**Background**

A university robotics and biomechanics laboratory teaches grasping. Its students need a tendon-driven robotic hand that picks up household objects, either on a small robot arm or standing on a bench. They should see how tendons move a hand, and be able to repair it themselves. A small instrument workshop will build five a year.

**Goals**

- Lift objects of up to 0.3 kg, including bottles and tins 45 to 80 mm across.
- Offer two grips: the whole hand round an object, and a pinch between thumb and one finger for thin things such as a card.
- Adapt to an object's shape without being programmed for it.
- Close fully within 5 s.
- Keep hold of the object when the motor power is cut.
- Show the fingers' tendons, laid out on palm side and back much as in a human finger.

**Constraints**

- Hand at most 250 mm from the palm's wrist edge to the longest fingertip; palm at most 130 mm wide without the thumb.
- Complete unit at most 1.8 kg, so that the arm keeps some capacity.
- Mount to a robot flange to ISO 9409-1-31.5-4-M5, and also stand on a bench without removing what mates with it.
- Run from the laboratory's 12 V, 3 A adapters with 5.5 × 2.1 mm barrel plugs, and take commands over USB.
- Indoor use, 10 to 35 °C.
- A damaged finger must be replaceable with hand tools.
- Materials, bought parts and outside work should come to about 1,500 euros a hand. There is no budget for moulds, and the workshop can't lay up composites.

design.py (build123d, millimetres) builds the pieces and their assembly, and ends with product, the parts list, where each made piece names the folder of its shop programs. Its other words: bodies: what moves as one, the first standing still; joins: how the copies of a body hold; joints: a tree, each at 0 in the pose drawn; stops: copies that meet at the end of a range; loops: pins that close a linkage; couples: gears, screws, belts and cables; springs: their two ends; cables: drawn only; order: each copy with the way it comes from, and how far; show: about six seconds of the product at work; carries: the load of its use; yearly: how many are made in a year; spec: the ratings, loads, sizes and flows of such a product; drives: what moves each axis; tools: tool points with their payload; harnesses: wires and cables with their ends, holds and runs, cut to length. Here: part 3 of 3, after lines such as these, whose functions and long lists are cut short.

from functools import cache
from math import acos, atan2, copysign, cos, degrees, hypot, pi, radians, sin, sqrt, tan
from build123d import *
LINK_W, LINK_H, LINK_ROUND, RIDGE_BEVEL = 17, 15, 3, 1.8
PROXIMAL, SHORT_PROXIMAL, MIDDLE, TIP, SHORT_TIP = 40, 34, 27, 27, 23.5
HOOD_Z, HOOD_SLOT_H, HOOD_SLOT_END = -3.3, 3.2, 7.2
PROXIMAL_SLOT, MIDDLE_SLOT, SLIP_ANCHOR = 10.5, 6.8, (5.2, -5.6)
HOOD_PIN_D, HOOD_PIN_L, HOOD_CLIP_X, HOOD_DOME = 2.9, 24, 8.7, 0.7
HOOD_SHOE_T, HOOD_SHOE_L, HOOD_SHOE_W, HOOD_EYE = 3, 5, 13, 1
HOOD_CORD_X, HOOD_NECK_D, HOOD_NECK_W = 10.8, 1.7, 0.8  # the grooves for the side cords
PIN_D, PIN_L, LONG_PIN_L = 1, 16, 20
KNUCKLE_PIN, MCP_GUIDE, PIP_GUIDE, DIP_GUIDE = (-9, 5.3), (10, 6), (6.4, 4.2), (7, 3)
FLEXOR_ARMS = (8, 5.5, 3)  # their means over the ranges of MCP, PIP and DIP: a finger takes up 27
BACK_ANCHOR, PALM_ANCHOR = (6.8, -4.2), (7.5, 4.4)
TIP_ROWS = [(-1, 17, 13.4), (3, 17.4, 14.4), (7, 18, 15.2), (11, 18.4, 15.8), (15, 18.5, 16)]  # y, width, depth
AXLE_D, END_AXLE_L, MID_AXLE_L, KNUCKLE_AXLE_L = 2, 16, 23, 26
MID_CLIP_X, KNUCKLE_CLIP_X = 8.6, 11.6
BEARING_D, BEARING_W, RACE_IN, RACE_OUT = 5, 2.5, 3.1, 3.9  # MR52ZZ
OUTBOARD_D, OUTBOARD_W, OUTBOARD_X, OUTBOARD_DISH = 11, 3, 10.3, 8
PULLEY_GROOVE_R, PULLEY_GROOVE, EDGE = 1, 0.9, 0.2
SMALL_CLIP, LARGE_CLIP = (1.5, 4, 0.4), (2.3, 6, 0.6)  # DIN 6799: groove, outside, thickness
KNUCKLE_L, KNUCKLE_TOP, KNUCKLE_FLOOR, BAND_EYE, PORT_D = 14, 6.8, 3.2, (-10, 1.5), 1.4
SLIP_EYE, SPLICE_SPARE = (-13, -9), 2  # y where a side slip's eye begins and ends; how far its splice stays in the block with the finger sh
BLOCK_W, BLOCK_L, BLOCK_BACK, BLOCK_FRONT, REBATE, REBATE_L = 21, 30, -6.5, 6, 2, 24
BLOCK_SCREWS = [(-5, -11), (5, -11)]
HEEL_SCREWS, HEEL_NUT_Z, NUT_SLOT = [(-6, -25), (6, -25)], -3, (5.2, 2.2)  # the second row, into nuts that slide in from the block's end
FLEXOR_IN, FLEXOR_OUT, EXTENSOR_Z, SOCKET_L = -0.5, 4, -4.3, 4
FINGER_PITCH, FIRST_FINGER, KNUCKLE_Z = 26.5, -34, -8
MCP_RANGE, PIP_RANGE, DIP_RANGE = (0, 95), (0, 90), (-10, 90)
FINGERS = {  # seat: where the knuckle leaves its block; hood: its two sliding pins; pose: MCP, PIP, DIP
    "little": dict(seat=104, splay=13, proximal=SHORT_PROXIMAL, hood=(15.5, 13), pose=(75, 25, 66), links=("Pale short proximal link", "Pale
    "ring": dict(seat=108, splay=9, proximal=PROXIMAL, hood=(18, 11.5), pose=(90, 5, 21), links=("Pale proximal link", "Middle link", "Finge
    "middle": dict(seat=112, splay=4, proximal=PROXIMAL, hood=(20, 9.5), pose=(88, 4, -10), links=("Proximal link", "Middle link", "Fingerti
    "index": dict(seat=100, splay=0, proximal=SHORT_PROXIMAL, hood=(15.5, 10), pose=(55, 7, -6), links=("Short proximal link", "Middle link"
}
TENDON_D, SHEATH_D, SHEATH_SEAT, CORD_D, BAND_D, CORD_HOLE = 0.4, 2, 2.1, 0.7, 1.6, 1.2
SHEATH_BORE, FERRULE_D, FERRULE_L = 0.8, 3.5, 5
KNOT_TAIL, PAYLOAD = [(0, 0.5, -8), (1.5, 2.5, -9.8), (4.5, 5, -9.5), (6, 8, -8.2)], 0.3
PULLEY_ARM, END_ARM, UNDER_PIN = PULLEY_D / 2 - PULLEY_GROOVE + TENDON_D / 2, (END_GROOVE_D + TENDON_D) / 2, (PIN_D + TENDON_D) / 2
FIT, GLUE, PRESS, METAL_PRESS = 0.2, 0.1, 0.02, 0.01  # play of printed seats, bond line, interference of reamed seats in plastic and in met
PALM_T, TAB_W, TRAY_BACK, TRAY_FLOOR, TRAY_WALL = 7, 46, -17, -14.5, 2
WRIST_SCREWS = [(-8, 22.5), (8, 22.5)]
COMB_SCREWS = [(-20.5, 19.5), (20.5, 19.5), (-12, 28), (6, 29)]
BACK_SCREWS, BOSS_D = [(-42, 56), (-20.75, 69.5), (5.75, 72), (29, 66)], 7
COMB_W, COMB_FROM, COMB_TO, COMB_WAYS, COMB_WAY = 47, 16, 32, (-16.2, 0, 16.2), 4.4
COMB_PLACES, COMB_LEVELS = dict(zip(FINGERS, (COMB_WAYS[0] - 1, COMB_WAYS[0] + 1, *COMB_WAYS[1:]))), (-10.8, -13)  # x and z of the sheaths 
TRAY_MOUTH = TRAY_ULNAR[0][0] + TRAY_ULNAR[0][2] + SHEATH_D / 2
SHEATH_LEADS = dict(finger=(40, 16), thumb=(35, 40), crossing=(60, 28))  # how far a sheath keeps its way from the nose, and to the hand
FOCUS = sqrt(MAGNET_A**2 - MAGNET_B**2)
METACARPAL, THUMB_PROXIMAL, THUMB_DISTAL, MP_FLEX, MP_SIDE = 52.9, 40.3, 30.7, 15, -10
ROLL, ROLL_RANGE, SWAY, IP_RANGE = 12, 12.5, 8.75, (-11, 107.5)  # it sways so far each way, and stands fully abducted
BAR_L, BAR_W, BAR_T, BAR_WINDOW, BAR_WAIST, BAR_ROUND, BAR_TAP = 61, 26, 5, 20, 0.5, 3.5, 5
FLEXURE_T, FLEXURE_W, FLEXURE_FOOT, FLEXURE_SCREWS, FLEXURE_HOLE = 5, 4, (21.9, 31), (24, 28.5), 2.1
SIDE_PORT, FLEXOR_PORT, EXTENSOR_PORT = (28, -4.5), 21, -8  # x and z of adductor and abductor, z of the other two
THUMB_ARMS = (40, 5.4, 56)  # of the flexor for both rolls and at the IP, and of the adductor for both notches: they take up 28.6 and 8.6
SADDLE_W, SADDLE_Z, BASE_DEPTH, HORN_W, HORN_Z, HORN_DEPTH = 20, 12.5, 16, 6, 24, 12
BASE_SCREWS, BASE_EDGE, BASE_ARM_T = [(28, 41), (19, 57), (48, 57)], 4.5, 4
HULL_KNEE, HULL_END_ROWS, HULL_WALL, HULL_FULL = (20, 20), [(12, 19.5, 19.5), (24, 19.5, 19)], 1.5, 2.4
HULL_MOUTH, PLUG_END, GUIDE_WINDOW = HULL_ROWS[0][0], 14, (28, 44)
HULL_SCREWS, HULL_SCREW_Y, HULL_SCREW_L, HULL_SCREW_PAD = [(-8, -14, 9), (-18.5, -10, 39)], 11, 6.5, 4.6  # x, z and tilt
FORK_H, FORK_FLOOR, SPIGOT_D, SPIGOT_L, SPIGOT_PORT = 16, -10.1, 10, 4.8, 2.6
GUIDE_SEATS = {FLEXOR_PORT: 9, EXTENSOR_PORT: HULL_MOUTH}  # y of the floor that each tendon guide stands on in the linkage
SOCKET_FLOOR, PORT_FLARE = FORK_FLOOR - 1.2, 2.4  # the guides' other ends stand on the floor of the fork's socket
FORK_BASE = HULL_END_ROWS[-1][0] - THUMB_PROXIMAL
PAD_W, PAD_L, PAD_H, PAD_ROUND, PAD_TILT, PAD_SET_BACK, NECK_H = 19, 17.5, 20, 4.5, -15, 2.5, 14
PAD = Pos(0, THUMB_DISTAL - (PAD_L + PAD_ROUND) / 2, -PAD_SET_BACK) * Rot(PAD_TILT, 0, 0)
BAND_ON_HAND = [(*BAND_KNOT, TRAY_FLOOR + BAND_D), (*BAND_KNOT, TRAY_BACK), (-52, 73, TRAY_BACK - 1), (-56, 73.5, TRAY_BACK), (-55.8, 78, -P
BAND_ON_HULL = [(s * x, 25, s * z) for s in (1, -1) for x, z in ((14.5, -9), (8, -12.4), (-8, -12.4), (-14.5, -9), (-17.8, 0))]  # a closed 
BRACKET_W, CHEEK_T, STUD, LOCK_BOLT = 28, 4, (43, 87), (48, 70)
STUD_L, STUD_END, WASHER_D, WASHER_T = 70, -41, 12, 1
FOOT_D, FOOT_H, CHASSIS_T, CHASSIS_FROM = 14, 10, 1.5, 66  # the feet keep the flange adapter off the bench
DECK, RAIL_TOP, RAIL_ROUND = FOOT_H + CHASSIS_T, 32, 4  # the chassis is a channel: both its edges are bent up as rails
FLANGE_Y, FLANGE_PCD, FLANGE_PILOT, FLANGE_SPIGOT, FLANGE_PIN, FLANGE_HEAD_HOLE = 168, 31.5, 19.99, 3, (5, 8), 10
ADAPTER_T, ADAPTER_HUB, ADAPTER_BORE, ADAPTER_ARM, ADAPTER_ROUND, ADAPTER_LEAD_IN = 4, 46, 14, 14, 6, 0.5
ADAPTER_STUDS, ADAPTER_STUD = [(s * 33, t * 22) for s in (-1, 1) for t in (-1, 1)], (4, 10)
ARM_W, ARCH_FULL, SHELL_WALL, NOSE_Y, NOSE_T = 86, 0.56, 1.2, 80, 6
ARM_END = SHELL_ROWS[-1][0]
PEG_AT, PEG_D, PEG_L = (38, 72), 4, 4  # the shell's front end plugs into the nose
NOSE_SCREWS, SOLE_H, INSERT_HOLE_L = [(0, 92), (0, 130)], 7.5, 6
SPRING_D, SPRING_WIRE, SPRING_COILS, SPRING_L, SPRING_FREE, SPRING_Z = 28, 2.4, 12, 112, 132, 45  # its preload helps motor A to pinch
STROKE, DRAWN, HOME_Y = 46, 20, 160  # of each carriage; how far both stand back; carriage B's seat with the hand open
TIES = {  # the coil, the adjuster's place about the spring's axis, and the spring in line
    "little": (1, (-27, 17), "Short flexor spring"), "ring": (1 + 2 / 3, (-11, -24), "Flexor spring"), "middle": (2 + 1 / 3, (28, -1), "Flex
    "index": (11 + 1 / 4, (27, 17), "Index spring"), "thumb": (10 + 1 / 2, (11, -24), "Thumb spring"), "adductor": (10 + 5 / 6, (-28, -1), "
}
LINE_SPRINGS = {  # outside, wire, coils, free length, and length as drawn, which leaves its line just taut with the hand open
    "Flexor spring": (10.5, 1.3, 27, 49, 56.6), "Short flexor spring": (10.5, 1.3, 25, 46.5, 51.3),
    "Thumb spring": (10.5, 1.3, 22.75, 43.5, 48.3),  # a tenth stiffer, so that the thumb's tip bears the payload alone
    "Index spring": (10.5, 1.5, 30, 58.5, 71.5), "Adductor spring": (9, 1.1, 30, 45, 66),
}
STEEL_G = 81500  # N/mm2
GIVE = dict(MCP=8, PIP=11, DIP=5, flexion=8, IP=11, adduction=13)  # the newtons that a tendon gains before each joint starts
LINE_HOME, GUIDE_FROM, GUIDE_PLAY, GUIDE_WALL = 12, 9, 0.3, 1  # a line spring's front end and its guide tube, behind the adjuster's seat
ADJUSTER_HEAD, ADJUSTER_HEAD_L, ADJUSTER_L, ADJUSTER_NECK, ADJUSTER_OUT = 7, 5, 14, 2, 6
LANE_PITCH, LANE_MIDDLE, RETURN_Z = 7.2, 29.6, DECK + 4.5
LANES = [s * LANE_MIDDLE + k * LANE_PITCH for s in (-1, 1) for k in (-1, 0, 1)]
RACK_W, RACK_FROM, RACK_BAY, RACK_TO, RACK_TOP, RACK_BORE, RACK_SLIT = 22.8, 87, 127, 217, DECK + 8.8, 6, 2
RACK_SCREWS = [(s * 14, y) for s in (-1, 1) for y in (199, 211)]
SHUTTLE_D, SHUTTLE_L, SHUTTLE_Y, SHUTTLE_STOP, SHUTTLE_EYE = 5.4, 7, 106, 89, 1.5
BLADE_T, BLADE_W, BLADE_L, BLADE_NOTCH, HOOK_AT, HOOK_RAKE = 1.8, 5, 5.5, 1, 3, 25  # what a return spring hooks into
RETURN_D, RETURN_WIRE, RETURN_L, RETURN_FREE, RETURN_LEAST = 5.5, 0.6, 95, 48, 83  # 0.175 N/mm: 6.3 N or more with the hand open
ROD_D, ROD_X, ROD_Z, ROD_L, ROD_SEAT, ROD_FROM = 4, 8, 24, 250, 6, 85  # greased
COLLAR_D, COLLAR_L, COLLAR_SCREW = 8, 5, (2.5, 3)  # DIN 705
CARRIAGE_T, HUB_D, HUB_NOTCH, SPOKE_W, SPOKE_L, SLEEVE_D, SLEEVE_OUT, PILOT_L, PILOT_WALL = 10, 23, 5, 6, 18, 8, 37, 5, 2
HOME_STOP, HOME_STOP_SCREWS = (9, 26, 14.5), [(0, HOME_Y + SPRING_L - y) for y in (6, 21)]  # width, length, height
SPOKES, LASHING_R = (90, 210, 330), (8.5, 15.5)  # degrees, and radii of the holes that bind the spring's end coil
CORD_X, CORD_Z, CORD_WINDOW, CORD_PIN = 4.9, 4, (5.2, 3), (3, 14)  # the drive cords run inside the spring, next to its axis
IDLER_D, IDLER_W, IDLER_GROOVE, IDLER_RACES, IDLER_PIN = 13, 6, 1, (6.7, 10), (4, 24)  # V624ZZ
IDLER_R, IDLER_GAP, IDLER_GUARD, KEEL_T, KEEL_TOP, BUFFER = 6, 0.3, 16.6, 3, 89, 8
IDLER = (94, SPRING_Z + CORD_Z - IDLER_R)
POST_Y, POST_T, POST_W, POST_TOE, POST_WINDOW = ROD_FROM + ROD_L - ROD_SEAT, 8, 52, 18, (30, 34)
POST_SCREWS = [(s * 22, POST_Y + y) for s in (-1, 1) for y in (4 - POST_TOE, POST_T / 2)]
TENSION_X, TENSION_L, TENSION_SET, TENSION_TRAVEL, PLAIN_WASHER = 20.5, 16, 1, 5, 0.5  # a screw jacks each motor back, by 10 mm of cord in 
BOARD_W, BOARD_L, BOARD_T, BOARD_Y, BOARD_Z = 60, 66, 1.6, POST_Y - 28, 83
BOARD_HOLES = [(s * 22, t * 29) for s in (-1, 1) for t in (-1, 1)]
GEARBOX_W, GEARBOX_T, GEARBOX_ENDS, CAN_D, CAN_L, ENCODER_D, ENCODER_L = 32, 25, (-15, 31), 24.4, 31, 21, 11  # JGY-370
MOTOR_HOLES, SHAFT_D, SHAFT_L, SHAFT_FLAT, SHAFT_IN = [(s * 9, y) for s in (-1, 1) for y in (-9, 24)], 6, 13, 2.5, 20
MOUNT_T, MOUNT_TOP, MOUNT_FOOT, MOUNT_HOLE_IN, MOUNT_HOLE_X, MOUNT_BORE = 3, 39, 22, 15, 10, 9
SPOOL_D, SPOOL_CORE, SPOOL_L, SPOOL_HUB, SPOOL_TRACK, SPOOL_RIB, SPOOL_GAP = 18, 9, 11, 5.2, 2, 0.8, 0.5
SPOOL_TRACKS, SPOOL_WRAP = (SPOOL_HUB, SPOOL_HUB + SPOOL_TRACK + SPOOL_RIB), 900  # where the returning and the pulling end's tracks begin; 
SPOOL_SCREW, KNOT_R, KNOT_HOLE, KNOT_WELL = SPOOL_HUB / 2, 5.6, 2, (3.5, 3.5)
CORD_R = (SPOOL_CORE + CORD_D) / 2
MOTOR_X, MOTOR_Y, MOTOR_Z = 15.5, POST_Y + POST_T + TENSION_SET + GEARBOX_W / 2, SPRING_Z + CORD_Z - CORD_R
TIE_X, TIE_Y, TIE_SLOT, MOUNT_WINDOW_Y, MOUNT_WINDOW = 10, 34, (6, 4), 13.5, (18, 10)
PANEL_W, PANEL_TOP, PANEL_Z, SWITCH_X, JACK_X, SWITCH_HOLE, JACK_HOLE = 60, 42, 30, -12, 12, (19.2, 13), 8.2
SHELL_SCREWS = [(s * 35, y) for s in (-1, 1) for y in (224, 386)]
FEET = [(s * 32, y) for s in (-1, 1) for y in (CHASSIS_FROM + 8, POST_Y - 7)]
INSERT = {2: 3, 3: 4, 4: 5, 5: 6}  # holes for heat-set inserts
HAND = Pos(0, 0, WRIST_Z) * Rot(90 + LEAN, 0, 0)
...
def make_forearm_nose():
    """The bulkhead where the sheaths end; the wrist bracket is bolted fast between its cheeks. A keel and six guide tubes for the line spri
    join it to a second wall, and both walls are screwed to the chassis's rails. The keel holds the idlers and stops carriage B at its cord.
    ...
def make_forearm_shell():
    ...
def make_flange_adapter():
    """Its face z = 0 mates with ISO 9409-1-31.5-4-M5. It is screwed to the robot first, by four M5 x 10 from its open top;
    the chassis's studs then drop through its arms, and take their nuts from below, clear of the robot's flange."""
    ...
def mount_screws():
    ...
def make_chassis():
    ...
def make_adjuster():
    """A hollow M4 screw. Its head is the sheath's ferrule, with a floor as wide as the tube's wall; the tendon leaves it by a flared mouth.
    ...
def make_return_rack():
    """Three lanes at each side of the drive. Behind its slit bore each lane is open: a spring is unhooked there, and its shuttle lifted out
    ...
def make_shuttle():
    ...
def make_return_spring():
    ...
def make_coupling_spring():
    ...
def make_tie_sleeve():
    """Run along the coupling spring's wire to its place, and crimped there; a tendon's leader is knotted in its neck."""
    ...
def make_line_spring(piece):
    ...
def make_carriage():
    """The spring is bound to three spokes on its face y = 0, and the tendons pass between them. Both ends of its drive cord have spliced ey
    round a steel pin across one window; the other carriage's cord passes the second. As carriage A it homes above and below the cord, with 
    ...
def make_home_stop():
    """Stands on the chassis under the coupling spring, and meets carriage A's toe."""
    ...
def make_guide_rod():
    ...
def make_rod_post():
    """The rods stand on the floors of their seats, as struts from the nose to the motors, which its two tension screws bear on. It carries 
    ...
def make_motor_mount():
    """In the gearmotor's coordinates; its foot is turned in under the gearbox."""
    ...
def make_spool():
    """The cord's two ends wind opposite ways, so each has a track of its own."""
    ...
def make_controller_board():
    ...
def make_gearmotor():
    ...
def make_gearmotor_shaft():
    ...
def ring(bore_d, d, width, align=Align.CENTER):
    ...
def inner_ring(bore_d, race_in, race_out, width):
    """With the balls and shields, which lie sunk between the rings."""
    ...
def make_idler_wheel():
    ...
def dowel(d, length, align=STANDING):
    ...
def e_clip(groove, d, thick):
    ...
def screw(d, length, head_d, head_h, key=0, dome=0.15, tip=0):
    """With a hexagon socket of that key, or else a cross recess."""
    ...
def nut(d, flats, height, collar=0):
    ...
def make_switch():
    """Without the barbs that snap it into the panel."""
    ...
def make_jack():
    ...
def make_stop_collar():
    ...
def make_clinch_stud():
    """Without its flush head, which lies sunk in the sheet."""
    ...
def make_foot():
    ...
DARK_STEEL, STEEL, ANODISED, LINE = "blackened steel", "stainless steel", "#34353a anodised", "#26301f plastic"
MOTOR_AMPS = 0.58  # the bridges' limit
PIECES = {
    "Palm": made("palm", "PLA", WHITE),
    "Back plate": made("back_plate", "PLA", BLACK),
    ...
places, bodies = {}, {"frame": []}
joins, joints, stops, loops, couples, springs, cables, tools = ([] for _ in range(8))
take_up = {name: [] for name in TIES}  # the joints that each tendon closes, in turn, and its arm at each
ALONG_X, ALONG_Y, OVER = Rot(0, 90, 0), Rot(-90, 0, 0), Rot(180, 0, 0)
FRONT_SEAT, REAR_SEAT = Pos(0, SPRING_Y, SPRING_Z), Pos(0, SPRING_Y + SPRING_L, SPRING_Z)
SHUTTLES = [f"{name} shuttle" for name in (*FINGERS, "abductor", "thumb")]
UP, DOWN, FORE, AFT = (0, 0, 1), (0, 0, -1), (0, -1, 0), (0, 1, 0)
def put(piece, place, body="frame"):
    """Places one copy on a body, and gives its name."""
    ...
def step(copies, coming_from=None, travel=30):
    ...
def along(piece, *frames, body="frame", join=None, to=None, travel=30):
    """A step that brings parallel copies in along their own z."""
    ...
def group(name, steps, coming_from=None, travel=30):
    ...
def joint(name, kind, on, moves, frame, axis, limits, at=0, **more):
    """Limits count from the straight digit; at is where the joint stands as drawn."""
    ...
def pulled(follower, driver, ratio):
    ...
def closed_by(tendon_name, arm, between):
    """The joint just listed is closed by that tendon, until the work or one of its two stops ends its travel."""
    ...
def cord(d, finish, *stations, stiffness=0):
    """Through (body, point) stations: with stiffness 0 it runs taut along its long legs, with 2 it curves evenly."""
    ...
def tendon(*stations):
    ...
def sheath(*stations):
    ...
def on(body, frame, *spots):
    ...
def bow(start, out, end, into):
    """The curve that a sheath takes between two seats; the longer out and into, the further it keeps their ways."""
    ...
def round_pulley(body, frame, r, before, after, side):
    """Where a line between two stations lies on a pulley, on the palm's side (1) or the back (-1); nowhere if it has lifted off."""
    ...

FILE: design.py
def sheath_run(name, level, seat):
    """Level 0 pulls, level 1 returns. From its seat on the nose to its digit: a finger's through the comb to its block, the thumb's straight to its base or tie bar."""
    leaving, arriving = SHEATH_LEADS["finger" if name in FINGERS else "thumb" if seat.position.X > 0 else "crossing"]
    start, out, run = seat.position, way(seat, z=1) * leaving, on("frame", seat, (0, 0, -SOCKET_L))
    if name in FINGERS:
        (sx, sy), cx, cz, inlet = SEATS[name], COMB_PLACES[name], COMB_LEVELS[level], KNUCKLE_Z + (FLEXOR_IN, EXTENSOR_Z)[level]
        run += bow(start, out, point(HAND, max(cx, TRAY_MOUTH), 0, cz + 0.5), way(HAND, 0, 1, -0.15) * arriving) + on("frame", HAND, (cx, COMB_FROM, cz))
        lead = way(HAND, y=1) * (sy - BLOCK_L - COMB_TO) / 4
        return run + bow(point(HAND, cx, COMB_TO, cz), lead, point(HAND, sx, sy - BLOCK_L, inlet), lead) + on("frame", HAND, (sx, sy - BLOCK_L + SOCKET_L, inlet))
    if name == "thumb":
        body, port = "frame", HAND * THUMB_SEAT * Pos(0, -BASE_DEPTH, (FLEXOR_PORT, EXTENSOR_PORT)[level])
    else:
        body, port = "lower bar", LOWER_BAR * Pos(-SIDES[level] * SIDE_PORT[0], -BAR_T / 2, SIDE_PORT[1])
    return run + bow(start, out, point(port, y=-2 * SOCKET_L), way(port, y=1) * arriving) + on(body, port, (0, 0, 0), (0, SOCKET_L, 0))


def pull_lead(name):
    """A tendon from its own spring to the end of its sheath."""
    run = sheath_run(name, 0, adjuster_seat(name) * Pos(0, 0, ADJUSTER_OUT + ADJUSTER_HEAD_L))
    sheath(*run)
    return on(*line_spring(name), (0, 0, 0)) + on("frame", adjuster_seat(name), (0, 0, ADJUSTER_OUT - ADJUSTER_L)) + run


def return_lead(name, shuttle):
    """The tendon that works against that one, from its shuttle to the end of its sheath."""
    x = LANES[SHUTTLES.index(shuttle)]
    run = sheath_run(name, 1, Pos(x, NOSE_Y, RETURN_Z) * ALONG_Y * OVER)
    sheath(*run)
    return [(shuttle, (x, SHUTTLE_Y, RETURN_Z))] + run


def taken_up(name):
    """How much tendon a digit has given up as drawn, and how much when it is shut."""
    if name in FINGERS:
        turns = list(zip(FLEXOR_ARMS, FINGERS[name]["pose"], (MCP_RANGE, PIP_RANGE, DIP_RANGE)))
    else:
        turns = list(zip(THUMB_ARMS, (ROLL, IP_RANGE[0], 0), ((-ROLL_RANGE, ROLL_RANGE), IP_RANGE, (0, SWAY))))
        turns = turns[:2] if name == "thumb" else turns[2:]
    return sum(arm * radians(at - low) for arm, at, (low, _) in turns), sum(arm * radians(high - low) for arm, _, (low, high) in turns)


def line_spring(name):
    """Body and place of a tendon's own spring, which slides in its guide tube as the digit closes; it keeps its length there."""
    return f"{name} line", adjuster_seat(name) * OVER * Pos(0, 0, LINE_HOME + taken_up(name)[0])


def sideways(frame, side, x):
    """On the frame's x axis, with z pointing outward."""
    return frame * Rot(0, side * 90, 0) * Pos(0, 0, x)


def bearing(place, outer_body, inner_body, housing, axle=None):
    outer, inner = put("Bearing outer ring", place, outer_body), put("Bearing inner ring", place, inner_body)
    joins.extend([[outer, housing, "press"]] + [[inner, axle, "press"]] * bool(axle))
    return step([outer, inner], way(place, z=1), 12)


def clips(piece, frame, x, body):
    """An E-clip on each side, pushed on from the back of the finger."""
    return step([put(piece, sideways(frame, s, x) * Rot(0, 0, 90 + s * 90), body) for s in SIDES], way(frame, z=-1), 10)


def pivot(frame, fork, fork_body, tongue, body, axle):
    """The axle, pressed through the tongue, and a bearing in each cheek."""
    steps = [along(axle, frame * ALONG_X * Pos(0, 0, -END_AXLE_L / 2 * (axle == "End axle")), body=body, join="press", to=tongue)]
    tight = steps[0]["put"][0] if axle == "End axle" else None  # an m6 dowel grips the inner rings; the other axles have clips
    return steps + [bearing(sideways(frame, s, (LINK_W - BEARING_W) / 2), fork_body, body, fork, tight) for s in SIDES]


def cross_pins(piece, length, frame, spots, body, link):
    return along(piece, *[frame * Pos(-length / 2, y, z) * ALONG_X for y, z in spots], body=body, join="glue", to=link)

def build_finger(name):
    f, block, shuttle = FINGERS[name], HAND * Pos(*SEATS[name], KNUCKLE_Z), f"{name} shuttle"
    root = block * knuckle_seat(f["splay"]).inverse()
    fork, fork_body, straight = put(f"{name.title()} knuckle", root), "frame", root
    steps, hoods = [step(fork), cross_pins("Tendon pin", PIN_L, root, [KNUCKLE_PIN], "frame", fork)], []
    flexor = pull_lead(name) + on("frame", block, (0, 0, FLEXOR_OUT)) + on("frame", root, (0, KNUCKLE_PIN[0], KNUCKLE_PIN[1] - UNDER_PIN))
    extensor = return_lead(name, shuttle) + on("frame", block, (0, 0, EXTENSOR_Z))
    axles = ("Knuckle axle", "End axle" if name == "middle" else "Middle axle", "End axle")
    for label, part, piece, axle, length, hood_y, limits, angle, arm in zip(("MCP", "PIP", "DIP"), ("proximal", "middle link", "tip"), f["links"], axles, (f["proximal"], MIDDLE, TIP),
                                                                           (*f["hood"], None), (MCP_RANGE, PIP_RANGE, DIP_RANGE), f["pose"], FLEXOR_ARMS):
        body, frame = f"{name} {part}", straight * Rot(angle, 0, 0)
        link, (wheel, r) = put(piece, frame, body), ("Joint pulley", PULLEY_ARM) if hood_y else ("End pulley", END_ARM)
        inner = [step(link), step(put(wheel, frame * ALONG_X, body), way(frame, y=-1), 15)]
        joint(f"{name} {label}", "hinge", fork_body, body, frame, (1, 0, 0), limits, angle)
        closed_by(name, arm, [[fork, link]] * 2)
        if hoods:  # the hood's central and terminal slips: each draws a sliding pin forward as this joint bends
            slider, hood, host, slot, at = hoods[-1]
            end, over = (HOOD_SHOE_L + TENDON_D) / 2, -(HOOD_SHOE_T + TENDON_D) / 2
            loop = on(slider, hood, (TENDON_D, end, over), (TENDON_D, -end, over), (0, -end, 0), (0, HOOD_EYE - end, 0))
            slip = on(slider, hood, (0, end, 0)) + on(body, frame, (0, *(SLIP_ANCHOR if hood_y else PALM_ANCHOR)))
            tendon(*loop, slip[0], *round_pulley(body, frame, r, *slip, -1), slip[1])
            joint(slider, "slide", host, slider, hood, (0, 1, 0), slot, at)
            pulled(slider, f"{name} {label}", radians(r))
        if hood_y:
            hood, slider = frame * Pos(0, hood_y, HOOD_Z), f"{body} hood"
            pins = guide_pins(length) + [SLIP_ANCHOR] * (label == "PIP")
            inner += [cross_pins("Tendon pin", PIN_L, frame, pins, body, link), along("Hood pin", hood * ALONG_X, body=slider), clips("Hood clip", hood, HOOD_CLIP_X, slider)]
            slot = (PROXIMAL_SLOT if label == "MCP" else MIDDLE_SLOT) + HOOD_SHOE_L / 2 + FIT, length - HOOD_SLOT_END - HOOD_SHOE_L / 2 - FIT
            hoods.append((slider, hood, body, slot, hood_y))
            front = on(body, frame, *[(0, y, z - UNDER_PIN) for y, z in guide_pins(length)])
            back = on(body, frame, (0, SLIP_ANCHOR[0], SLIP_ANCHOR[1] + UNDER_PIN)) * (label == "PIP")  # the extensor runs under the slip's pin
            back += on(slider, hood, *[(0, s * HOOD_SHOE_L / 2, -(HOOD_SHOE_T + TENDON_D) / 2) for s in SIDES])
        else:  # the tendons cross in front of the pulley, so that neither lifts far off it
            inner += [cross_pins("Tendon pin", PIN_L, frame, [BACK_ANCHOR], body, link), cross_pins("Long tendon pin", LONG_PIN_L, frame, [PALM_ANCHOR], body, link)]
            front, back = (on(body, frame, (0, *anchor)) for anchor in (BACK_ANCHOR, PALM_ANCHOR))
            tools.append({"on": link, "at": point(frame, 0, TIP_ROWS[-1][0], LINK_H / 2), "payload_kg": PAYLOAD / len(FINGERS)})
            if name == "index":
                nail = put("Fingernail", frame, body)
                joins.append([nail, link, "glue"])
                inner.append(step(nail, way(frame, z=-1), 15))
                inner.append(along("Index pad", frame, body=body, join="glue", to=link, travel=15))
        for line, ahead, side in ((flexor, front, 1), (extensor, back, -1)):
            line += round_pulley(body, frame, r, line[-1], ahead[0], side) + ahead
        if label != "MCP":  # the tail of the knot stands out of the groove
            y, z = SLIP_ANCHOR if hood_y else BACK_ANCHOR
            tendon(*on(body, frame * Pos(0, y, 0), (0, 0, z), *KNOT_TAIL))
        steps += group(body, inner, way(straight * Rot(angle / 2, 0, 0), y=1), 20) + pivot(frame, fork, fork_body, link, body, axle)
        if label == "MCP":
            for s in SIDES:
                wheel = put("Outboard pulley", sideways(frame, s, OUTBOARD_X), fork_body)
                steps += group(wheel, [step(wheel), bearing(sideways(frame, s, OUTBOARD_X), fork_body, body, wheel)], way(frame, x=s), 10)
        if axle != "End axle":
            steps.append(clips("Axle clip", frame, KNUCKLE_CLIP_X if label == "MCP" else MID_CLIP_X, body))
        fork, fork_body, straight = link, body, frame * Pos(0, length, 0)
    for label, r in (("DIP", END_ARM), ("PIP", PULLEY_ARM), ("MCP", PULLEY_ARM)):
        pulled(shuttle, f"{name} {label}", -radians(r))
    tendon(*flexor)
    tendon(*extensor)
    to_come = sum(r * radians(high - at) for r, at, (_, high) in zip((PULLEY_ARM, PULLEY_ARM, END_ARM), f["pose"], (MCP_RANGE, PIP_RANGE, DIP_RANGE)))
    splice = on("frame", block, (0, -SPLICE_SPARE - to_come, EXTENSOR_Z))  # of the side slips into the extensor: it has its whole travel inside the block
    for s in SIDES:  # the hood's sides: an elastic thread (0.3 N) from the knuckle's eye, a band between the pins, and a slip from the extensor
        near, far = (on(slider, hood, (s * HOOD_CORD_X, 0, -(HOOD_NECK_D + TENDON_D) / 2)) for slider, hood, *_ in hoods)
        eye = on("frame", root, *[(s * x, *BAND_EYE) for x in (0, LINK_W / 2 - 1, LINK_W / 2 + 0.6)])
        tendon(*eye, (hoods[0][2], eye[-1][1] + (near[0][1] - eye[-1][1]) / 3), *near)
        tendon(*near, *far)
        led, wheel = on("frame", root, *slip_eye(s)), root * Rot(f["pose"][0], 0, 0) * Pos(s * OUTBOARD_X, 0, 0)
        tendon(*splice, *led, *round_pulley(hoods[0][2], wheel, OUTBOARD_D / 2 - PULLEY_GROOVE + TENDON_D / 2, led[-1], *near, -1), *near)
    base, rear = put("Metacarpal", block), way(block, y=-1)
    ferrule = along("Ferrule", block * Pos(0, FERRULE_L - BLOCK_L, FLEXOR_IN) * ALONG_Y * OVER, join="glue", to=base, travel=10)
    nuts = [put("Block nut", block * Pos(x, y, HEEL_NUT_Z) * Rot(0, 0, 90)) for x, y in HEEL_SCREWS]
    steps += group(f"{name} block", [step(base), ferrule, step(nuts, rear, 10)], rear, 20)
    return group(f"{name} finger", steps, way(HAND, z=1), 40)


def build_magnet(frame, bar_frame, body, bar_body, saddle):
    """A magnet is bonded into its saddle, and turns by its tips in the two cups of its tie bar."""
    magnet = put("Magnet", frame, body)
    joins.append([magnet, saddle, "glue"])
    steps = [step(magnet), *[along("Magnet cup", sideways(bar_frame, s, 0), body=bar_body, travel=10) for s in SIDES]]
    return steps + [step(put("Tie bar", bar_frame, bar_body), way(bar_frame, y=-1), 20), *[along("Cup screw", sideways(bar_frame, s, BAR_L / 2), body=bar_body, travel=10) for s in SIDES]]


def build_thumb():
    seat, lower, upper, about = HAND * THUMB_SEAT, LOWER_BAR, LOWER_BAR * SWAYED, Rot(0, 0, 180)
    root = upper * Rot(ROLL, 0, 0)
    end = root * KNEE * Pos(0, THUMB_PROXIMAL, 0)
    tip = end * Rot(IP_RANGE[0], 0, 0)
    base, linkage = put("Thumb base", HAND), put("Thumb linkage", root, "thumb")
    hull, fork, pad = put("Thumb hull", root, "thumb"), put("Thumb fork", end, "thumb"), put("Thumb tip", tip, "thumb tip")
    steps = build_magnet(seat, lower, "frame", "lower bar", base)
    steps += group("rolling magnet", build_magnet(root * about, upper * about, "thumb", "upper bar", linkage), way(upper, y=1))
    for body, frame, bars in (("palm flexure", lower, ("lower bar", "upper bar")), ("back flexure", upper * OVER, ("upper bar", "lower bar"))):
        steps.append(along("Flexure", frame * Pos(0, 0, BAR_W / 2), body=body, travel=10))
        heads = [frame * Pos(p.X, p.Y, BAR_W / 2 + FLEXURE_T) for p in flexure_holes()]
        steps += [along("Flexure screw", *pair, body=bar, travel=10) for bar, pair in zip(bars, (heads[:2], heads[2:]))]
    anchors = [(p.Y, p.Z) for p in thumb_anchors()]
    tip_steps = [step(pad), step(put("Joint pulley", tip * ALONG_X, "thumb tip"), way(tip, y=-1), 15), cross_pins("Tendon pin", PIN_L, tip, anchors, "thumb tip", pad),
                 along("Thumb pad", tip, body="thumb tip", join="glue", to=pad, travel=10)]
    ferrule = along("Ferrule", seat * Pos(0, FERRULE_L - BASE_DEPTH, FLEXOR_PORT) * ALONG_Y * OVER, join="glue", to=base, travel=10)
    steps += [step(base, way(seat, y=-1)), ferrule, step(linkage, way(root, y=1)), step(hull, way(root, y=1))]
    steps += [along("Hull screw", root * place, body="thumb", travel=10) for place in hull_screws()]
    steps += group("thumb end", [step(fork), *group("thumb tip", tip_steps, way(end, y=1), 20), *pivot(tip, fork, "thumb", pad, "thumb tip", "End axle")], way(end, y=1), 10)
    joins.extend([[hull, linkage, "glue"], [fork, hull, "glue"]])
    tools.append({"on": pad, "at": point(tip * PAD, z=PAD_H / 2), "payload_kg": PAYLOAD})

    # Flexion is an equal roll about each magnet's long axis: the tendons press the magnets together with seven times the pad's force or more.
    joint("thumb CMC roll", "hinge", "frame", "lower bar", seat, (1, 0, 0), (-ROLL_RANGE, ROLL_RANGE), ROLL)
    # Sideways they roll as the crossed flexures lead them; each of a flexure's two notches bends by half the sway.
    # A twist of 100 N mm loads each flexure with 3.5 N along its link; its notches bear 90.
    joint("palm notch", "hinge", "lower bar", "palm flexure", lower * Pos(FOCUS, 0, 0), (0, 0, -1), (0, SWAY), flexes="Flexure-1")
    joint("thumb CMC adduction", "hinge", "palm flexure", "upper bar", upper * Pos(-FOCUS, 0, 0), (0, 0, -1), (0, SWAY), flexes="Flexure-1")
    closed_by("adductor", THUMB_ARMS[2], [["Magnet cup-1", "Magnet cup-4"], ["Magnet cup-2", "Magnet cup-3"]])
    joint("back notch", "hinge", "lower bar", "back flexure", lower * Pos(-FOCUS, 0, 0), (0, 0, -1), (0, SWAY), flexes="Flexure-2")
    loops.append({"between": ["back flexure", "upper bar"], "at": point(upper, FOCUS), "axis": way(upper, z=1)})
    joint("thumb CMC flexion", "hinge", "upper bar", "thumb", root, (1, 0, 0), (-ROLL_RANGE, ROLL_RANGE), ROLL)
    closed_by("thumb", THUMB_ARMS[0], [[linkage, "Tie bar-2"]] * 2)
    couples.append({"follows": "thumb CMC roll", "drive": "thumb CMC flexion", "ratio": 1, "between": ["Magnet-1", "Magnet-2"], "friction": True, "planet": True})
    joint("thumb IP", "hinge", "thumb", "thumb tip", tip, (1, 0, 0), IP_RANGE, IP_RANGE[0])
    closed_by("thumb", THUMB_ARMS[1], [[fork, pad]] * 2)
    pulled("thumb shuttle", "thumb IP", -radians(PULLEY_ARM))
    pulled("thumb shuttle", "thumb CMC flexion", radians(2 * EXTENSOR_PORT))
    pulled("abductor shuttle", "thumb CMC adduction", -radians(THUMB_ARMS[2]))

    inside = {1: [(0, sum(GUIDE_WINDOW) / 2, HULL_KNEE[1] / 2 + 0.5)], -1: []}
    for lead, s, z, anchor in zip((pull_lead("thumb"), return_lead("thumb", "thumb shuttle")), (1, -1), (FLEXOR_PORT, EXTENSOR_PORT), anchors):
        guide = on("thumb", root, (0, GUIDE_SEATS[z], z), (0, PLUG_END, z), *inside[s], (0, METACARPAL, s * 5))  # PTFE, pushed through the hull before the fork is bonded
        guide += on("thumb", end, *[(0, y, s * SPIGOT_PORT) for y in (FORK_BASE - 4, SOCKET_FLOOR)])
        knot = on("thumb tip", tip, (0, *anchor))
        across = on("frame", seat, (0, -roof(z), z)) + [(bar, point(frame, z=z)) for bar, frame in (("lower bar", lower), ("upper bar", upper)) if s < 0]
        sheath(*guide)
        tendon(*lead, *across, *guide, *round_pulley("thumb tip", tip, PULLEY_ARM, guide[-1], *knot, s), *knot)
    for lead, s in ((pull_lead("adductor"), 1), (return_lead("adductor", "abductor shuttle"), -1)):  # knotted in the upper tie bar
        tendon(*lead, *on("upper bar", upper, *[(s * SIDE_PORT[0], y, SIDE_PORT[1]) for y in (-BAR_T / 2, 0)]))
    # The rubber band (0.5 N) is one strand, from the back plate across the palm, and is tied round the hull
    cord(BAND_D, "#d2b074 rubber", *on("frame", HAND, *BAND_ON_HAND), *on("thumb", root, *BAND_ON_HULL, BAND_ON_HULL[0]))
    return group("thumb", steps, way(HAND, 1, -1, 0), 60)


def build_hand():
    back = lambda x, y, z=0: HAND * Pos(x, y, TRAY_BACK + z) * OVER
    tray = put("Back plate", HAND)
    steps = [step(tray), along("Insert", *[back(*p) for p in BASE_SCREWS], join="press", to=tray)]
    for name in FINGERS:
        steps += build_finger(name)
    steps.append(along("Block washer", *[back(*p) for p in block_screws(BLOCK_SCREWS + HEEL_SCREWS)]))
    steps += [along(piece, *[back(*p, -PLAIN_WASHER) for p in block_screws(row)]) for piece, row in (("Heel screw", HEEL_SCREWS), ("Block screw", BLOCK_SCREWS))]
    steps.append(along("Block nut", *[HAND * Pos(*p, KNUCKLE_Z + BLOCK_FRONT) for p in block_screws(BLOCK_SCREWS)], travel=5))
    steps += [*build_thumb(), along("Long screw", *[back(*p, -BASE_ARM_T) for p in BASE_SCREWS])]
    palm = [step(put("Palm", HAND)), step(put("Sheath comb", HAND), way(HAND, z=-1)), along("Comb screw", *[HAND * Pos(*p, -1) for p in COMB_SCREWS])]
    steps += [{"group": "palm", "steps": palm}, {"put": ["@palm"], "path": [way(HAND, z=1) * 9, way(HAND, -1, -1, 0) * 120]}]
    return group("hand", [*steps, along("Cover screw", *[back(*p) for p in BACK_SCREWS])], way(HAND, z=1))


def build_wrist():
    bracket, cheek = put("Wrist bracket", Location()), BRACKET_W / 2 + CHEEK_T
    steps = group("wrist", [step(bracket), along("Wrist insert", *[HAND * Pos(*p, TRAY_BACK) for p in WRIST_SCREWS], join="press", to=bracket)], UP, 50)
    stud, bolt = Pos(0, *STUD), Pos(0, *LOCK_BOLT)
    steps.append(along("Wrist stud", sideways(stud, -1, -STUD_END), travel=STUD_L))
    steps += [along("Wrist washer", sideways(stud, s, cheek), sideways(bolt, s, cheek)) for s in SIDES]
    steps += [along("Lock bolt", sideways(bolt, -1, cheek + WASHER_T), travel=50), along("Wrist nut", sideways(stud, -1, cheek + WASHER_T))]
    return steps + [along("Wrist nut", sideways(stud, 1, cheek + WASHER_T), sideways(bolt, 1, cheek + WASHER_T))]


def build_coupling_spring():
    """Its six sleeves, each with the leader to a line spring. All move with their coils, but the spring is listed with carriage B
    and each sleeve with the nearer carriage."""
    spring, sleeves = put("Coupling spring", COIL, "carriage B"), []
    for name, (turns, _, piece) in TIES.items():
        body = "carriage A" if turns > SPRING_COILS / 2 else "carriage B"
        sleeves.append(put("Tie sleeve", COIL * on_coil(turns), body))
        joins.append([sleeves[-1], spring, "crimp"])
        cord(CORD_D, LINE, *on(*line_spring(name), (0, 0, LINE_SPRINGS[piece][-1])), (body, tie_point(name)))
    return [{"group": "coupling spring", "steps": [step(spring), {"put": sleeves, "along": spring}]}, {"put": ["@coupling spring"], "path": [(0, 2 * PILOT_L, 0), (0, 0, 5), (60, 0, 0)]}]


def winding(track, wrap, sense):
    """One end of a drive cord on its spool, from the knot's hole on through so many degrees."""
    angles = [wrap * k / 12 for k in range(13)]
    return [(*polar(CORD_R, sense * a - 90), track + CORD_D * (0.5 + a / 360)) for a in angles]


def build_drive():
    under = lambda spots: [Pos(x, y, FOOT_H) * OVER for x, y in spots]
    inserts = lambda spots, host: along("Insert", *[Pos(x, y, DECK) * OVER for x, y in spots], join="press", to=host)
    chassis, nose, rack, post, buffer = (put(piece, Location()) for piece in ("Chassis", "Forearm nose", "Return rack", "Rod post", "Home stop"))
    panel = lambda x, y=ARM_END: Pos(x, y, PANEL_Z) * ALONG_Y
    steps = [step(chassis), step([put("Clinch stud", Pos(x, FLANGE_Y + y, DECK) * OVER) for x, y in ADAPTER_STUDS], UP)]
    joins.extend([stud, chassis, "press"] for stud in steps[-1]["put"])

    axle = Pos(0, *IDLER)
    nose_steps = [step(nose), inserts(NOSE_SCREWS, nose), *[along("Adjuster insert", adjuster_seat(name), join="press", to=nose, travel=8) for name in TIES]]
    nose_steps += [along("Insert", *rail_screws(s), join="press", to=nose) for s in SIDES]
    nose_steps += [step([put(piece, sideways(axle, s, CORD_X)) for piece in ("Idler wheel", "Idler inner ring")], AFT, 70) for s in SIDES]
    nose_steps.append(along("Idler pin", sideways(axle, 1, -IDLER_PIN[1] / 2), join="press", to=nose))
    for seat in map(adjuster_seat, TIES):
        adjuster = put("Adjuster", seat * Pos(0, 0, ADJUSTER_OUT))
        nose_steps += group(adjuster, [step(adjuster), step(put("Lock nut", seat), way(seat, z=-1), 15)], way(seat, z=1), 15)

    shuttles, returns = [], []
    for x, body in zip(LANES, SHUTTLES):
        place, hook = Pos(x, SHUTTLE_Y, RETURN_Z) * ALONG_Y, SHUTTLE_L + HOOK_AT
        shuttles.append(put("Shuttle", place, body))
        returns.append(put("Abductor spring" if body == "abductor shuttle" else "Return spring", place * Pos(0, 0, hook) * Rot(0, 0, 90)))
        springs.append({"copy": returns[-1], "from": ["frame", point(place, z=hook + RETURN_L)], "to": [body, point(place, z=hook)]})
        joint(body, "slide", "frame", body, place, (0, 0, 1), (SHUTTLE_STOP - SHUTTLE_Y, RETURN_L - RETURN_LEAST))
    rack_steps = [step(rack), {"put": shuttles, "path": [(0, RACK_BAY + 2 - SHUTTLE_Y, 0), (0, 0, 20)]}, step(returns, UP, 20)]
    steps += [*group("rack", rack_steps, UP, 60), along("Shell screw", *under(RACK_SCREWS)), *group("nose", nose_steps, FORE, 90), along("Frame screw", *under(NOSE_SCREWS))]
    steps += [along("Frame screw", *[seat * Pos(0, 0, CHASSIS_T) for seat in rail_screws(s)]) for s in SIDES]
    for name, (_, _, piece) in TIES.items():
        (body, place), (drawn, shut) = line_spring(name), taken_up(name)
        steps.append(along(piece, place, body=body, travel=120))
        joint(body, "slide", "frame", body, place, (0, 0, 1), (0, shut), drawn)

    front, rear = FRONT_SEAT, REAR_SEAT * Rot(0, 0, 180)
    steps.append(along("Guide rod", *[Pos(*rod_point(s, ROD_FROM)) * ALONG_Y for s in SIDES], travel=10))
    threaded_on = lambda copy, y: {"put": [copy], "path": [(0, ROD_FROM + ROD_L + 1 - y, 0), (0, 0, 70)]}
    for body, seat, reach in (("carriage B", front, CARRIAGE_T), ("carriage A", rear, SLEEVE_OUT)):
        carriage, pin = put("Carriage", seat, body), seat * Pos(CORD_X, -CARRIAGE_T / 2, CORD_PIN[1] - HUB_NOTCH) * OVER
        steps.append({"group": body, "steps": [step(carriage), along("Cord pin", pin, body=body, join="glue", to=carriage)]})
        steps.append(threaded_on("@" + body, seat.position.Y - reach))
        for a in SPOKES:  # the end coils are bound on, so that the spring can also pull
            inner, outer = LASHING_R
            turn = [(inner, -CARRIAGE_T), (inner, PILOT_L), (inner + PILOT_WALL + 1, PILOT_L + CORD_D), (outer - 1, PILOT_L - CORD_D), (outer, 0), (outer, -CARRIAGE_T)]
            cord(CORD_D, LINE, *on(body, seat * Rot(0, -a, 0), *[(r, y, 0) for r, y in turn]))
        if seat is front:  # carriage A homes against the stop on the floor, and against a collar on each rod that is set to touch with it
            steps += [*build_coupling_spring(), {"group": "home stop", "steps": [step(buffer), inserts(HOME_STOP_SCREWS, buffer)]}]
            steps += [{"put": ["@home stop"], "path": [(0, 100, 0), (0, 0, 70)]}, along("Frame screw", *under(HOME_STOP_SCREWS))]
            for s, y in zip(SIDES, (HOME_Y + SPRING_L - SLEEVE_OUT, HOME_Y + SPRING_L)):
                collar = Pos(*rod_point(s, y - COLLAR_L / 2))
                steps += [threaded_on(put("Stop collar", collar * ALONG_Y), y - COLLAR_L), along("Collar screw", collar * Pos(0, 0, ROD_D / 2 + COLLAR_SCREW[1]), travel=5)]
    springs.append({"copy": "Coupling spring-1", "from": ["carriage B", front.position], "to": ["carriage A", rear.position]})
    jacks = [Pos(s * TENSION_X, POST_Y, SPRING_Z + CORD_Z) * ALONG_Y for s in SIDES]
    post_steps = [step(post), inserts(POST_SCREWS, post), along("Insert", *[Pos(x, BOARD_Y + y, BOARD_Z) for x, y in BOARD_HOLES], join="press", to=post),
                  along("Adjuster insert", *[jack * Pos(0, 0, POST_T) for jack in jacks], join="press", to=post)]
    for jack in jacks:
        jack_screw = put("Tension screw", jack * Pos(0, 0, POST_T + TENSION_SET - TENSION_L) * OVER)
        post_steps += group(jack_screw, [step(jack_screw), step(put("Lock nut", jack * OVER), AFT, 15)], FORE, 20)
    steps += [{"group": "post", "steps": post_steps}, {"put": ["@post"], "path": [(0, 10, 0), (0, 0, 70)]}, along("Frame screw", *under(POST_SCREWS))]
    steps += [along("Stop switch", panel(SWITCH_X), join="snap", to=chassis), along("Supply socket", panel(JACK_X)), along("Socket nut", panel(JACK_X, ARM_END - CHASSIS_T) * OVER)]

    limits = (-DRAWN, STROKE - DRAWN)
    for s, name, seat, home in ((-1, "A", REAR_SEAT * Pos(0, CARRIAGE_T, 0), ["Carriage-2", buffer]), (1, "B", front, ["Carriage-1", nose])):
        face, spool, carriage = Plane((s * MOTOR_X, MOTOR_Y, MOTOR_Z), x_dir=(0, -s, 0), z_dir=(-s, 0, 0)).location, f"spool {name}", f"carriage {name}"
        turn = degrees(DRAWN / CORD_R)  # from home, where the set screw points up
        shaft = face * Rot(0, 0, -s * turn)
        hub = shaft * Pos(0, 0, MOUNT_T + SPOOL_GAP)
        motor_steps = [step([put("Gearmotor", face), put("Gearmotor shaft", shaft, spool)]), along("Motor mount", face), along("Long screw", *[face * Pos(x, y, MOUNT_T) for x, y in MOTOR_HOLES]),
                       along("Spool", hub, body=spool), along("Set screw", hub * Pos(0, SHAFT_FLAT + 5, SPOOL_SCREW) * ALONG_Y, body=spool, travel=8)]
        steps += group(f"motor {name}", motor_steps, UP, 110)
        joint(spool, "hinge", "frame", spool, Pos(hub.position), (-1, 0, 0), [degrees(v / CORD_R) for v in limits])
        joint(carriage, "slide", "frame", carriage, seat, (0, 1, 0), limits)
        stops.append({"joint": carriage, "at": limits[0], "between": home})
        pulled(carriage, spool, radians(CORD_R))
        pulling = 180 + turn  # each end keeps half a turn to spare
        wound = on(spool, hub, *winding(SPOOL_TRACKS[1], pulling, s)[::-1], *winding(SPOOL_TRACKS[0], SPOOL_WRAP - pulling, -s))
        eye = on(carriage, seat, (s * CORD_X, -CARRIAGE_T / 2, CORD_Z))
        round_idler = [("frame", (s * CORD_X, *polar(IDLER_R, a, IDLER))) for a in range(270, 89, -30)]
        cord(CORD_D, LINE, *eye, *wound, ("frame", (s * CORD_X, HOME_Y, IDLER[1] - IDLER_R)), *round_idler, *eye)
    steps += [along("Mount washer", *under(mount_screws())), along("Short screw", *[seat * Pos(0, 0, PLAIN_WASHER) for seat in under(mount_screws())])]
    steps.append(along("Controller board", Pos(0, BOARD_Y, BOARD_Z), travel=60))
    steps += [along("Frame screw", *[Pos(x, BOARD_Y + y, BOARD_Z + BOARD_T) for x, y in BOARD_HOLES])]
    feet = [put("Foot", Pos(x, y, FOOT_H)) for x, y in FEET]
    joins.extend([foot, chassis, "glue"] for foot in feet)
    flange = Pos(0, FLANGE_Y, FOOT_H - ADAPTER_T)
    adapter = put("Flange adapter", flange)
    closing = [{"put": [put("Forearm shell", Location())], "path": [(0, PEG_L + 1, 0), (0, 0, 140)]}, along("Shell screw", *under(SHELL_SCREWS)), step(feet, DOWN, 10)]
    closing += group("adapter", [step(adapter), along("Flange pin", flange * Pos(0, -FLANGE_PCD / 2, ADAPTER_T) * OVER, join="press", to=adapter)], DOWN)
    return steps, [*closing, along("Adapter nut", *[flange * Pos(x, y) * OVER for x, y in ADAPTER_STUDS], travel=10)]


def harnesses():
    """A six-wire lead to each motor, and a twisted pair each to the supply socket and the stop switch."""
    board = lambda ref: {"board": "Controller board-1", "ref": ref}
    after, top, looms = f"Frame screw-{len(places['Frame screw'])}", MOTOR_Z + GEARBOX_ENDS[1] + CAN_L + ENCODER_L / 2, []
    for k, (m, s) in enumerate((("A", -1), ("B", 1)), 1):
        x = s * (MOTOR_X + (GEARBOX_T - ENCODER_D) / 2)
        cores = [(f"{m}_OUT2", "red", MOTOR_AMPS), ("+5V", "blue", 0.01), (f"{m}_ENC1", "yellow", 0.01), (f"{m}_ENC2", "green", 0.01), ("GND", "black", 0.01), (f"{m}_OUT1", "white", MOTOR_AMPS)]
        looms.append({"name": f"Motor {m} lead", "after": after,
                      "ends": {"board": {**board(f"J{k + 2}"), "keyed": "each lead runs straight to the socket on its own side"},
                               "motor": {"on": f"Gearmotor-{k}", "by": "JST PH 6", "at": [x, MOTOR_Y, top], "out": [-s, 0, 0], "row": AFT, "keyed": "as at the board"}},
                      "runs": [["board", 60, [s * 6, POST_Y + POST_T, top], "motor"]],
                      "wires": [[net, f"board.{pin}", f"motor.{pin}", f"AWG26 {colour}", amps] for pin, (net, colour, amps) in enumerate(cores, 1)]})
    for name, ref, s, x, depth, pitch, cores in (("Supply socket", "J1", 1, JACK_X, 13, 4, (("SUPPLY", "red"), ("GND", "black"))),
                                                 ("Stop switch", "J2", -1, SWITCH_X, 17.1, 7, (("+12V", "red"), ("+VM", "orange")))):
        side, level = s * (MOTOR_X - MOUNT_T - 1.6), MOTOR_Z + MOUNT_TOP - 1.5
        looms.append({"name": f"{name} lead", "after": after,
                      "ends": {"board": board(ref), "panel": {"on": f"{name}-1", "by": "solder", "at": [x, ARM_END - depth, PANEL_Z], "out": FORE, "row": [1, 0, 0], "pitch": pitch}},
                      "holds": {"tie": {"tie": f"Motor mount-{1 if s < 0 else 2}", "at": [side, MOTOR_Y + TIE_X, level], "along": AFT}},
                      "runs": [{"via": ["board", 80, [s * 22, POST_Y, BOARD_Z + 26], [s * 9, MOTOR_Y - 8, level + 8], "tie", 65, [s * 10, MOTOR_Y + 22, level - 14], "panel"], "cover": "twisted"}],
                      "wires": [[net, f"board.{pin}", f"panel.{pin}", f"AWG22 {colour}", 1.3] for pin, (net, colour) in enumerate(cores, 1)]})
    return looms

def pose(a, b, met=None):
    """The hand with carriages A and B drawn back so far from open. Each tendon takes its coil's share of the two travels, and closes
    its joints in turn: each to its stop, or by the degrees after which its link has met the work."""
    move = {f"spool {name}": int(degrees((travel - DRAWN) / CORD_R)) for name, travel in (("A", a), ("B", b))}
    for name, (coil_number, _, piece) in TIES.items():
        d, wire, coils, *_ = LINE_SPRINGS[piece]
        share, rate = coil_number / SPRING_COILS, STEEL_G * wire**4 / (8 * (d - wire) ** 3 * coils)
        pull = share * a + (1 - share) * b
        for hinge, arm in take_up[name]:
            low, high = hinge["range"]
            pull -= GIVE[hinge["name"].split()[-1]] / rate
            turn = min(max(degrees(pull / arm), 0), high - low, (met or {}).get(hinge["name"], 360))
            move[hinge["name"]], pull = round(low + turn, 2), pull - arm * radians(turn)
    return move


def copies(piece, shape):
    return [place * shape for place in places[piece]]


drive_steps, closing_steps = build_drive()
order = [*drive_steps, *build_wrist(), *build_hand(), along("Wrist screw", *[HAND * Pos(x, y, 0) for x, y in WRIST_SCREWS]), *closing_steps]

if __name__ == "__main__":
    assembly = Compound(children=[
        *copies("Palm", make_palm()),  # Palm
        *copies("Back plate", make_back_plate()),  # Back plate
        *copies("Sheath comb", make_sheath_comb()),  # Sheath comb
        *copies("Metacarpal", make_metacarpal()),  # Metacarpal
        *copies("Little knuckle", make_knuckle(FINGERS["little"]["splay"])),  # Little knuckle
        *copies("Ring knuckle", make_knuckle(FINGERS["ring"]["splay"])),  # Ring knuckle
        *copies("Middle knuckle", make_knuckle(FINGERS["middle"]["splay"])),  # Middle knuckle
        *copies("Index knuckle", make_knuckle(FINGERS["index"]["splay"])),  # Index knuckle
        *copies("Pale short proximal link", make_short_proximal_link()),  # Pale short proximal link
        *copies("Short proximal link", make_short_proximal_link()),  # Short proximal link
        *copies("Pale proximal link", make_proximal_link()),  # Pale proximal link
        *copies("Proximal link", make_proximal_link()),  # Proximal link
        *copies("Pale middle link", make_middle_link()),  # Pale middle link
        *copies("Middle link", make_middle_link()),  # Middle link
        *copies("Pale fingertip", make_index_fingertip()),  # Pale fingertip
        *copies("Fingertip", make_fingertip()),  # Fingertip
        *copies("Short fingertip", make_short_fingertip()),  # Short fingertip
        *copies("Fingernail", make_nail()),  # Fingernail
        *copies("Index pad", make_index_pad()),  # Index pad
        *copies("Joint pulley", make_joint_pulley()),  # Joint pulley
        *copies("End pulley", make_end_pulley()),  # End pulley
        *copies("Outboard pulley", make_outboard_pulley()),  # Outboard pulley
        *copies("Knuckle axle", make_knuckle_axle()),  # Knuckle axle
        *copies("Middle axle", make_middle_axle()),  # Middle axle
        *copies("Hood pin", make_hood_pin()),  # Hood pin
        *copies("Thumb base", make_thumb_base()),  # Thumb base
        *copies("Magnet", make_magnet()),  # Magnet
        *copies("Magnet cup", make_magnet_cup()),  # Magnet cup
        *copies("Tie bar", make_tie_bar()),  # Tie bar
        *copies("Flexure", make_flexure()),  # Flexure
        *copies("Thumb linkage", make_thumb_linkage()),  # Thumb linkage
        *copies("Thumb hull", make_thumb_hull()),  # Thumb hull
        *copies("Thumb fork", make_thumb_fork()),  # Thumb fork
        *copies("Thumb tip", make_thumb_tip()),  # Thumb tip
        *copies("Thumb pad", make_thumb_pad()),  # Thumb pad
        *copies("Wrist bracket", make_wrist_bracket()),  # Wrist bracket
        *copies("Forearm nose", make_forearm_nose()),  # Forearm nose
        *copies("Forearm shell", make_forearm_shell()),  # Forearm shell
        *copies("Chassis", make_chassis()),  # Chassis
        *copies("Flange adapter", make_flange_adapter()),  # Flange adapter
        *copies("Adjuster", make_adjuster()),  # Adjuster
        *copies("Ferrule", make_ferrule()),  # Ferrule
        *copies("Return rack", make_return_rack()),  # Return rack
        *copies("Shuttle", make_shuttle()),  # Shuttle
        *copies("Return spring", make_return_spring()),  # Return spring
        *copies("Abductor spring", make_return_spring()),  # Abductor spring
        *copies("Coupling spring", make_coupling_spring()),  # Coupling spring
        *copies("Tie sleeve", make_tie_sleeve()),  # Tie sleeve
        *copies("Flexor spring", make_line_spring("Flexor spring")),  # Flexor spring
        *copies("Short flexor spring", make_line_spring("Short flexor spring")),  # Short flexor spring
        *copies("Thumb spring", make_line_spring("Thumb spring")),  # Thumb spring
        *copies("Index spring", make_line_spring("Index spring")),  # Index spring
        *copies("Adductor spring", make_line_spring("Adductor spring")),  # Adductor spring
        *copies("Carriage", make_carriage()),  # Carriage
        *copies("Home stop", make_home_stop()),  # Home stop
        *copies("Guide rod", make_guide_rod()),  # Guide rod
        *copies("Rod post", make_rod_post()),  # Rod post
        *copies("Motor mount", make_motor_mount()),  # Motor mount
        *copies("Spool", make_spool()),  # Spool
        *copies("Controller board", make_controller_board()),  # Controller board
        *copies("Gearmotor", make_gearmotor()),  # Gearmotor
        *copies("Gearmotor shaft", make_gearmotor_shaft()),  # Gearmotor shaft
        *copies("Bearing outer ring", ring(RACE_OUT, BEARING_D, BEARING_W)),  # Bearing outer ring
        *copies("Bearing inner ring", inner_ring(AXLE_D, RACE_IN, RACE_OUT, BEARING_W)),  # Bearing inner ring
        *copies("Idler wheel", make_idler_wheel()),  # Idler wheel
        *copies("Idler inner ring", inner_ring(IDLER_PIN[0], *IDLER_RACES, IDLER_W)),  # Idler inner ring
        *copies("End axle", dowel(AXLE_D, END_AXLE_L)),  # End axle
        *copies("Tendon pin", dowel(PIN_D, PIN_L)),  # Tendon pin
        *copies("Long tendon pin", dowel(PIN_D, LONG_PIN_L)),  # Long tendon pin
        *copies("Idler pin", dowel(*IDLER_PIN)),  # Idler pin
        *copies("Stop collar", make_stop_collar()),  # Stop collar
        *copies("Collar screw", dowel(*COLLAR_SCREW, HANGING)),  # Collar screw
        *copies("Cord pin", dowel(*CORD_PIN)),  # Cord pin
        *copies("Flange pin", dowel(*FLANGE_PIN)),  # Flange pin
        *copies("Clinch stud", make_clinch_stud()),  # Clinch stud
        *copies("Adapter nut", nut(4, 7, 3.2)),  # Adapter nut
        *copies("Tension screw", screw(4, TENSION_L, 7, 4, key=3)),  # Tension screw
        *copies("Axle clip", e_clip(*SMALL_CLIP)),  # Axle clip
        *copies("Hood clip", e_clip(*LARGE_CLIP)),  # Hood clip
        *copies("Block screw", screw(2.5, 18, 4.7, 1.4, key=1.5, dome=0.85)),  # Block screw
        *copies("Heel screw", screw(2.5, 10, 4.7, 1.4, key=1.5, dome=0.85)),  # Heel screw
        *copies("Block washer", ring(2.7, 6, PLAIN_WASHER, Align.MIN)),  # Block washer
        *copies("Block nut", nut(2.5, 5, 2)),  # Block nut
        *copies("Wrist screw", screw(5, 25, 8.5, 5, key=4)),  # Wrist screw
        *copies("Wrist insert", ring(5, INSERT[5], 8, Align.MAX)),  # Wrist insert
        *copies("Adjuster insert", ring(4, INSERT[4], 6, Align.MAX)),  # Adjuster insert
        *copies("Insert", ring(3, INSERT[3], 4, Align.MAX)),  # Insert
        *copies("Comb screw", screw(2.2, 13, 4.2, 1.8, dome=0.45, tip=1.8)),  # Comb screw
        *copies("Hull screw", screw(2.2, HULL_SCREW_L, 4.2, 1.8, dome=0.45, tip=1.8)),  # Hull screw
        *copies("Flexure screw", screw(2, 8, 3.8, 2, key=1.5)),  # Flexure screw
        *copies("Cover screw", screw(2.9, 16, 5.5, 2.4, dome=0.45, tip=2.3)),  # Cover screw
        *copies("Shell screw", screw(2.9, 9.5, 5.5, 2.4, dome=0.45, tip=2.3)),  # Shell screw
        *copies("Short screw", screw(3, 5, 5.7, 1.65, key=2, dome=0.85)),  # Short screw
        *copies("Frame screw", screw(3, 6, 5.7, 1.65, key=2, dome=0.85)),  # Frame screw
        *copies("Long screw", screw(3, 8, 5.7, 1.65, key=2, dome=0.85)),  # Long screw
        *copies("Cup screw", screw(3, 8, 5.5, 3, key=2.5)),  # Cup screw
        *copies("Mount washer", ring(3.2, 7, PLAIN_WASHER, Align.MIN)),  # Mount washer
        *copies("Set screw", dowel(3, 5, HANGING)),  # Set screw
        *copies("Wrist stud", dowel(4, STUD_L, HANGING)),  # Wrist stud
        *copies("Lock bolt", screw(4, 45, 7, 4, key=3)),  # Lock bolt
        *copies("Wrist washer", ring(4.3, WASHER_D, WASHER_T, Align.MIN)),  # Wrist washer
        *copies("Wrist nut", nut(4, 7, 3.2, collar=1.8)),  # Wrist nut
        *copies("Lock nut", nut(4, 7, 2)),  # Lock nut
        *copies("Stop switch", make_switch()),  # Stop switch
        *copies("Supply socket", make_jack()),  # Supply socket
        *copies("Socket nut", nut(8, 13, 4)),  # Socket nut
        *copies("Foot", make_foot()),  # Foot
    ])

BOTTLE = {"little PIP": 6, "little DIP": 49, "ring PIP": 13, "ring DIP": 46, "middle PIP": 13, "middle DIP": 46, "index MCP": 76, "index PIP": 5, "index DIP": 75,
          "thumb CMC flexion": 7.5, "thumb CMC adduction": 5.5, "thumb IP": 80}  # where the links meet a cylinder of 66
PINCH = {"index MCP": 85, "index PIP": 0, "index DIP": 0, "thumb CMC flexion": 17, "thumb CMC adduction": 7, "thumb IP": 0}  # and a card, between tip and pad
product = {
    "name": "TU Hand, tendon-driven grasping robotic hand",
    "yearly": 5,
    "pieces": PIECES,
    "bodies": bodies,  # the pulleys and idlers turn freely, but are listed with the body that carries them
    "joins": joins,
    "joints": joints,
    "stops": stops,
    "loops": loops,
    # The hand is underactuated: a tendon fixes the sum of its joints' travels, and the work shares that out. So no joint of a digit has
    # a ratio to a carriage; pose() is the law that ties them. A shuttle's travel is the sum of its couples, one for each joint of its digit.
    "couples": couples,
    "springs": springs,
    "drives": [{"joint": f"spool {name}", "by": [f"Gearmotor-{k}", f"Gearmotor shaft-{k}"], "rated": 0.7, "peak": 0.84, "speed": 180, "brake": False} for k, name in ((1, "A"), (2, "B"))],
    "tools": tools,
    # +12V: 3 A adapter > supply socket > J1 > fuse F1 (1.5 A), which D1 blows on a reversed supply > regulator U3, and J2 > stop switch.
    # +VM: 12 V behind the stop switch > U1, U2 (DRV8871, each limited to 0.58 A). +5V: U3, 50 mA for the Nano and the encoders.
    # Motor A and its encoder: U1, inputs D2 and D4, lead at J3. Motor B: U2, inputs D3 and D7, lead at J4. The hand carries no electrics.
    # The worms hold a grip without power, so there are no brakes. Both carriages home forward; the Nano stops a motor whose encoder stands still.
    # The current limit caps a stall at 3 W and 0.84 N m: 173 N in the cord and on the stops (10 MPa in a carriage), 346 N on an idler (static rating 490).
    # Round a cylinder of 90 the full stroke puts 33 to 40 N on each flexor, 56 on the index's, and 134 N on carriage B. The cord pulls beside
    # the spring's axis, so the greased sleeve adds 8 N: 142 N at 4.85 mm is 0.69 N m. The pinch puts 52 N on the index's flexor and asks 0.71 N m
    # of spool A; sheath and pins (friction 0.1) let 63 % of that pull through, which is 3.6 N at the tip.
    "cables": cables,
    "harnesses": harnesses(),
    "order": order,  # sheaths and cords, which have no step, are laid before the palm and tied before the shell
    "show": [{"move": pose(0, 0), "seconds": 1.2},  # open
             {"move": pose(18, 18, BOTTLE), "seconds": 1.1},  # both motors: the knuckles close first
             {"move": pose(45, 45, BOTTLE), "seconds": 1.7},  # and the fingers wrap the bottle, against the thumb
             {"move": pose(18, 18, BOTTLE), "seconds": 1.7},
             {"move": pose(0, 0), "seconds": 1.1},  # let go
             {"move": pose(45, 10, PINCH), "seconds": 3}],  # motor A far ahead of B: the pinch
    "carries": [{"on": [tool["on"] for tool in tools[:-1]], "newtons": 3}, {"on": [tools[-1]["on"]], "newtons": 3}],
    "spec": {"grams": 1350, "volts": 12, "watts": 36, "mates": [["Flange adapter-1", f"PCD {FLANGE_PCD}"]]},
}
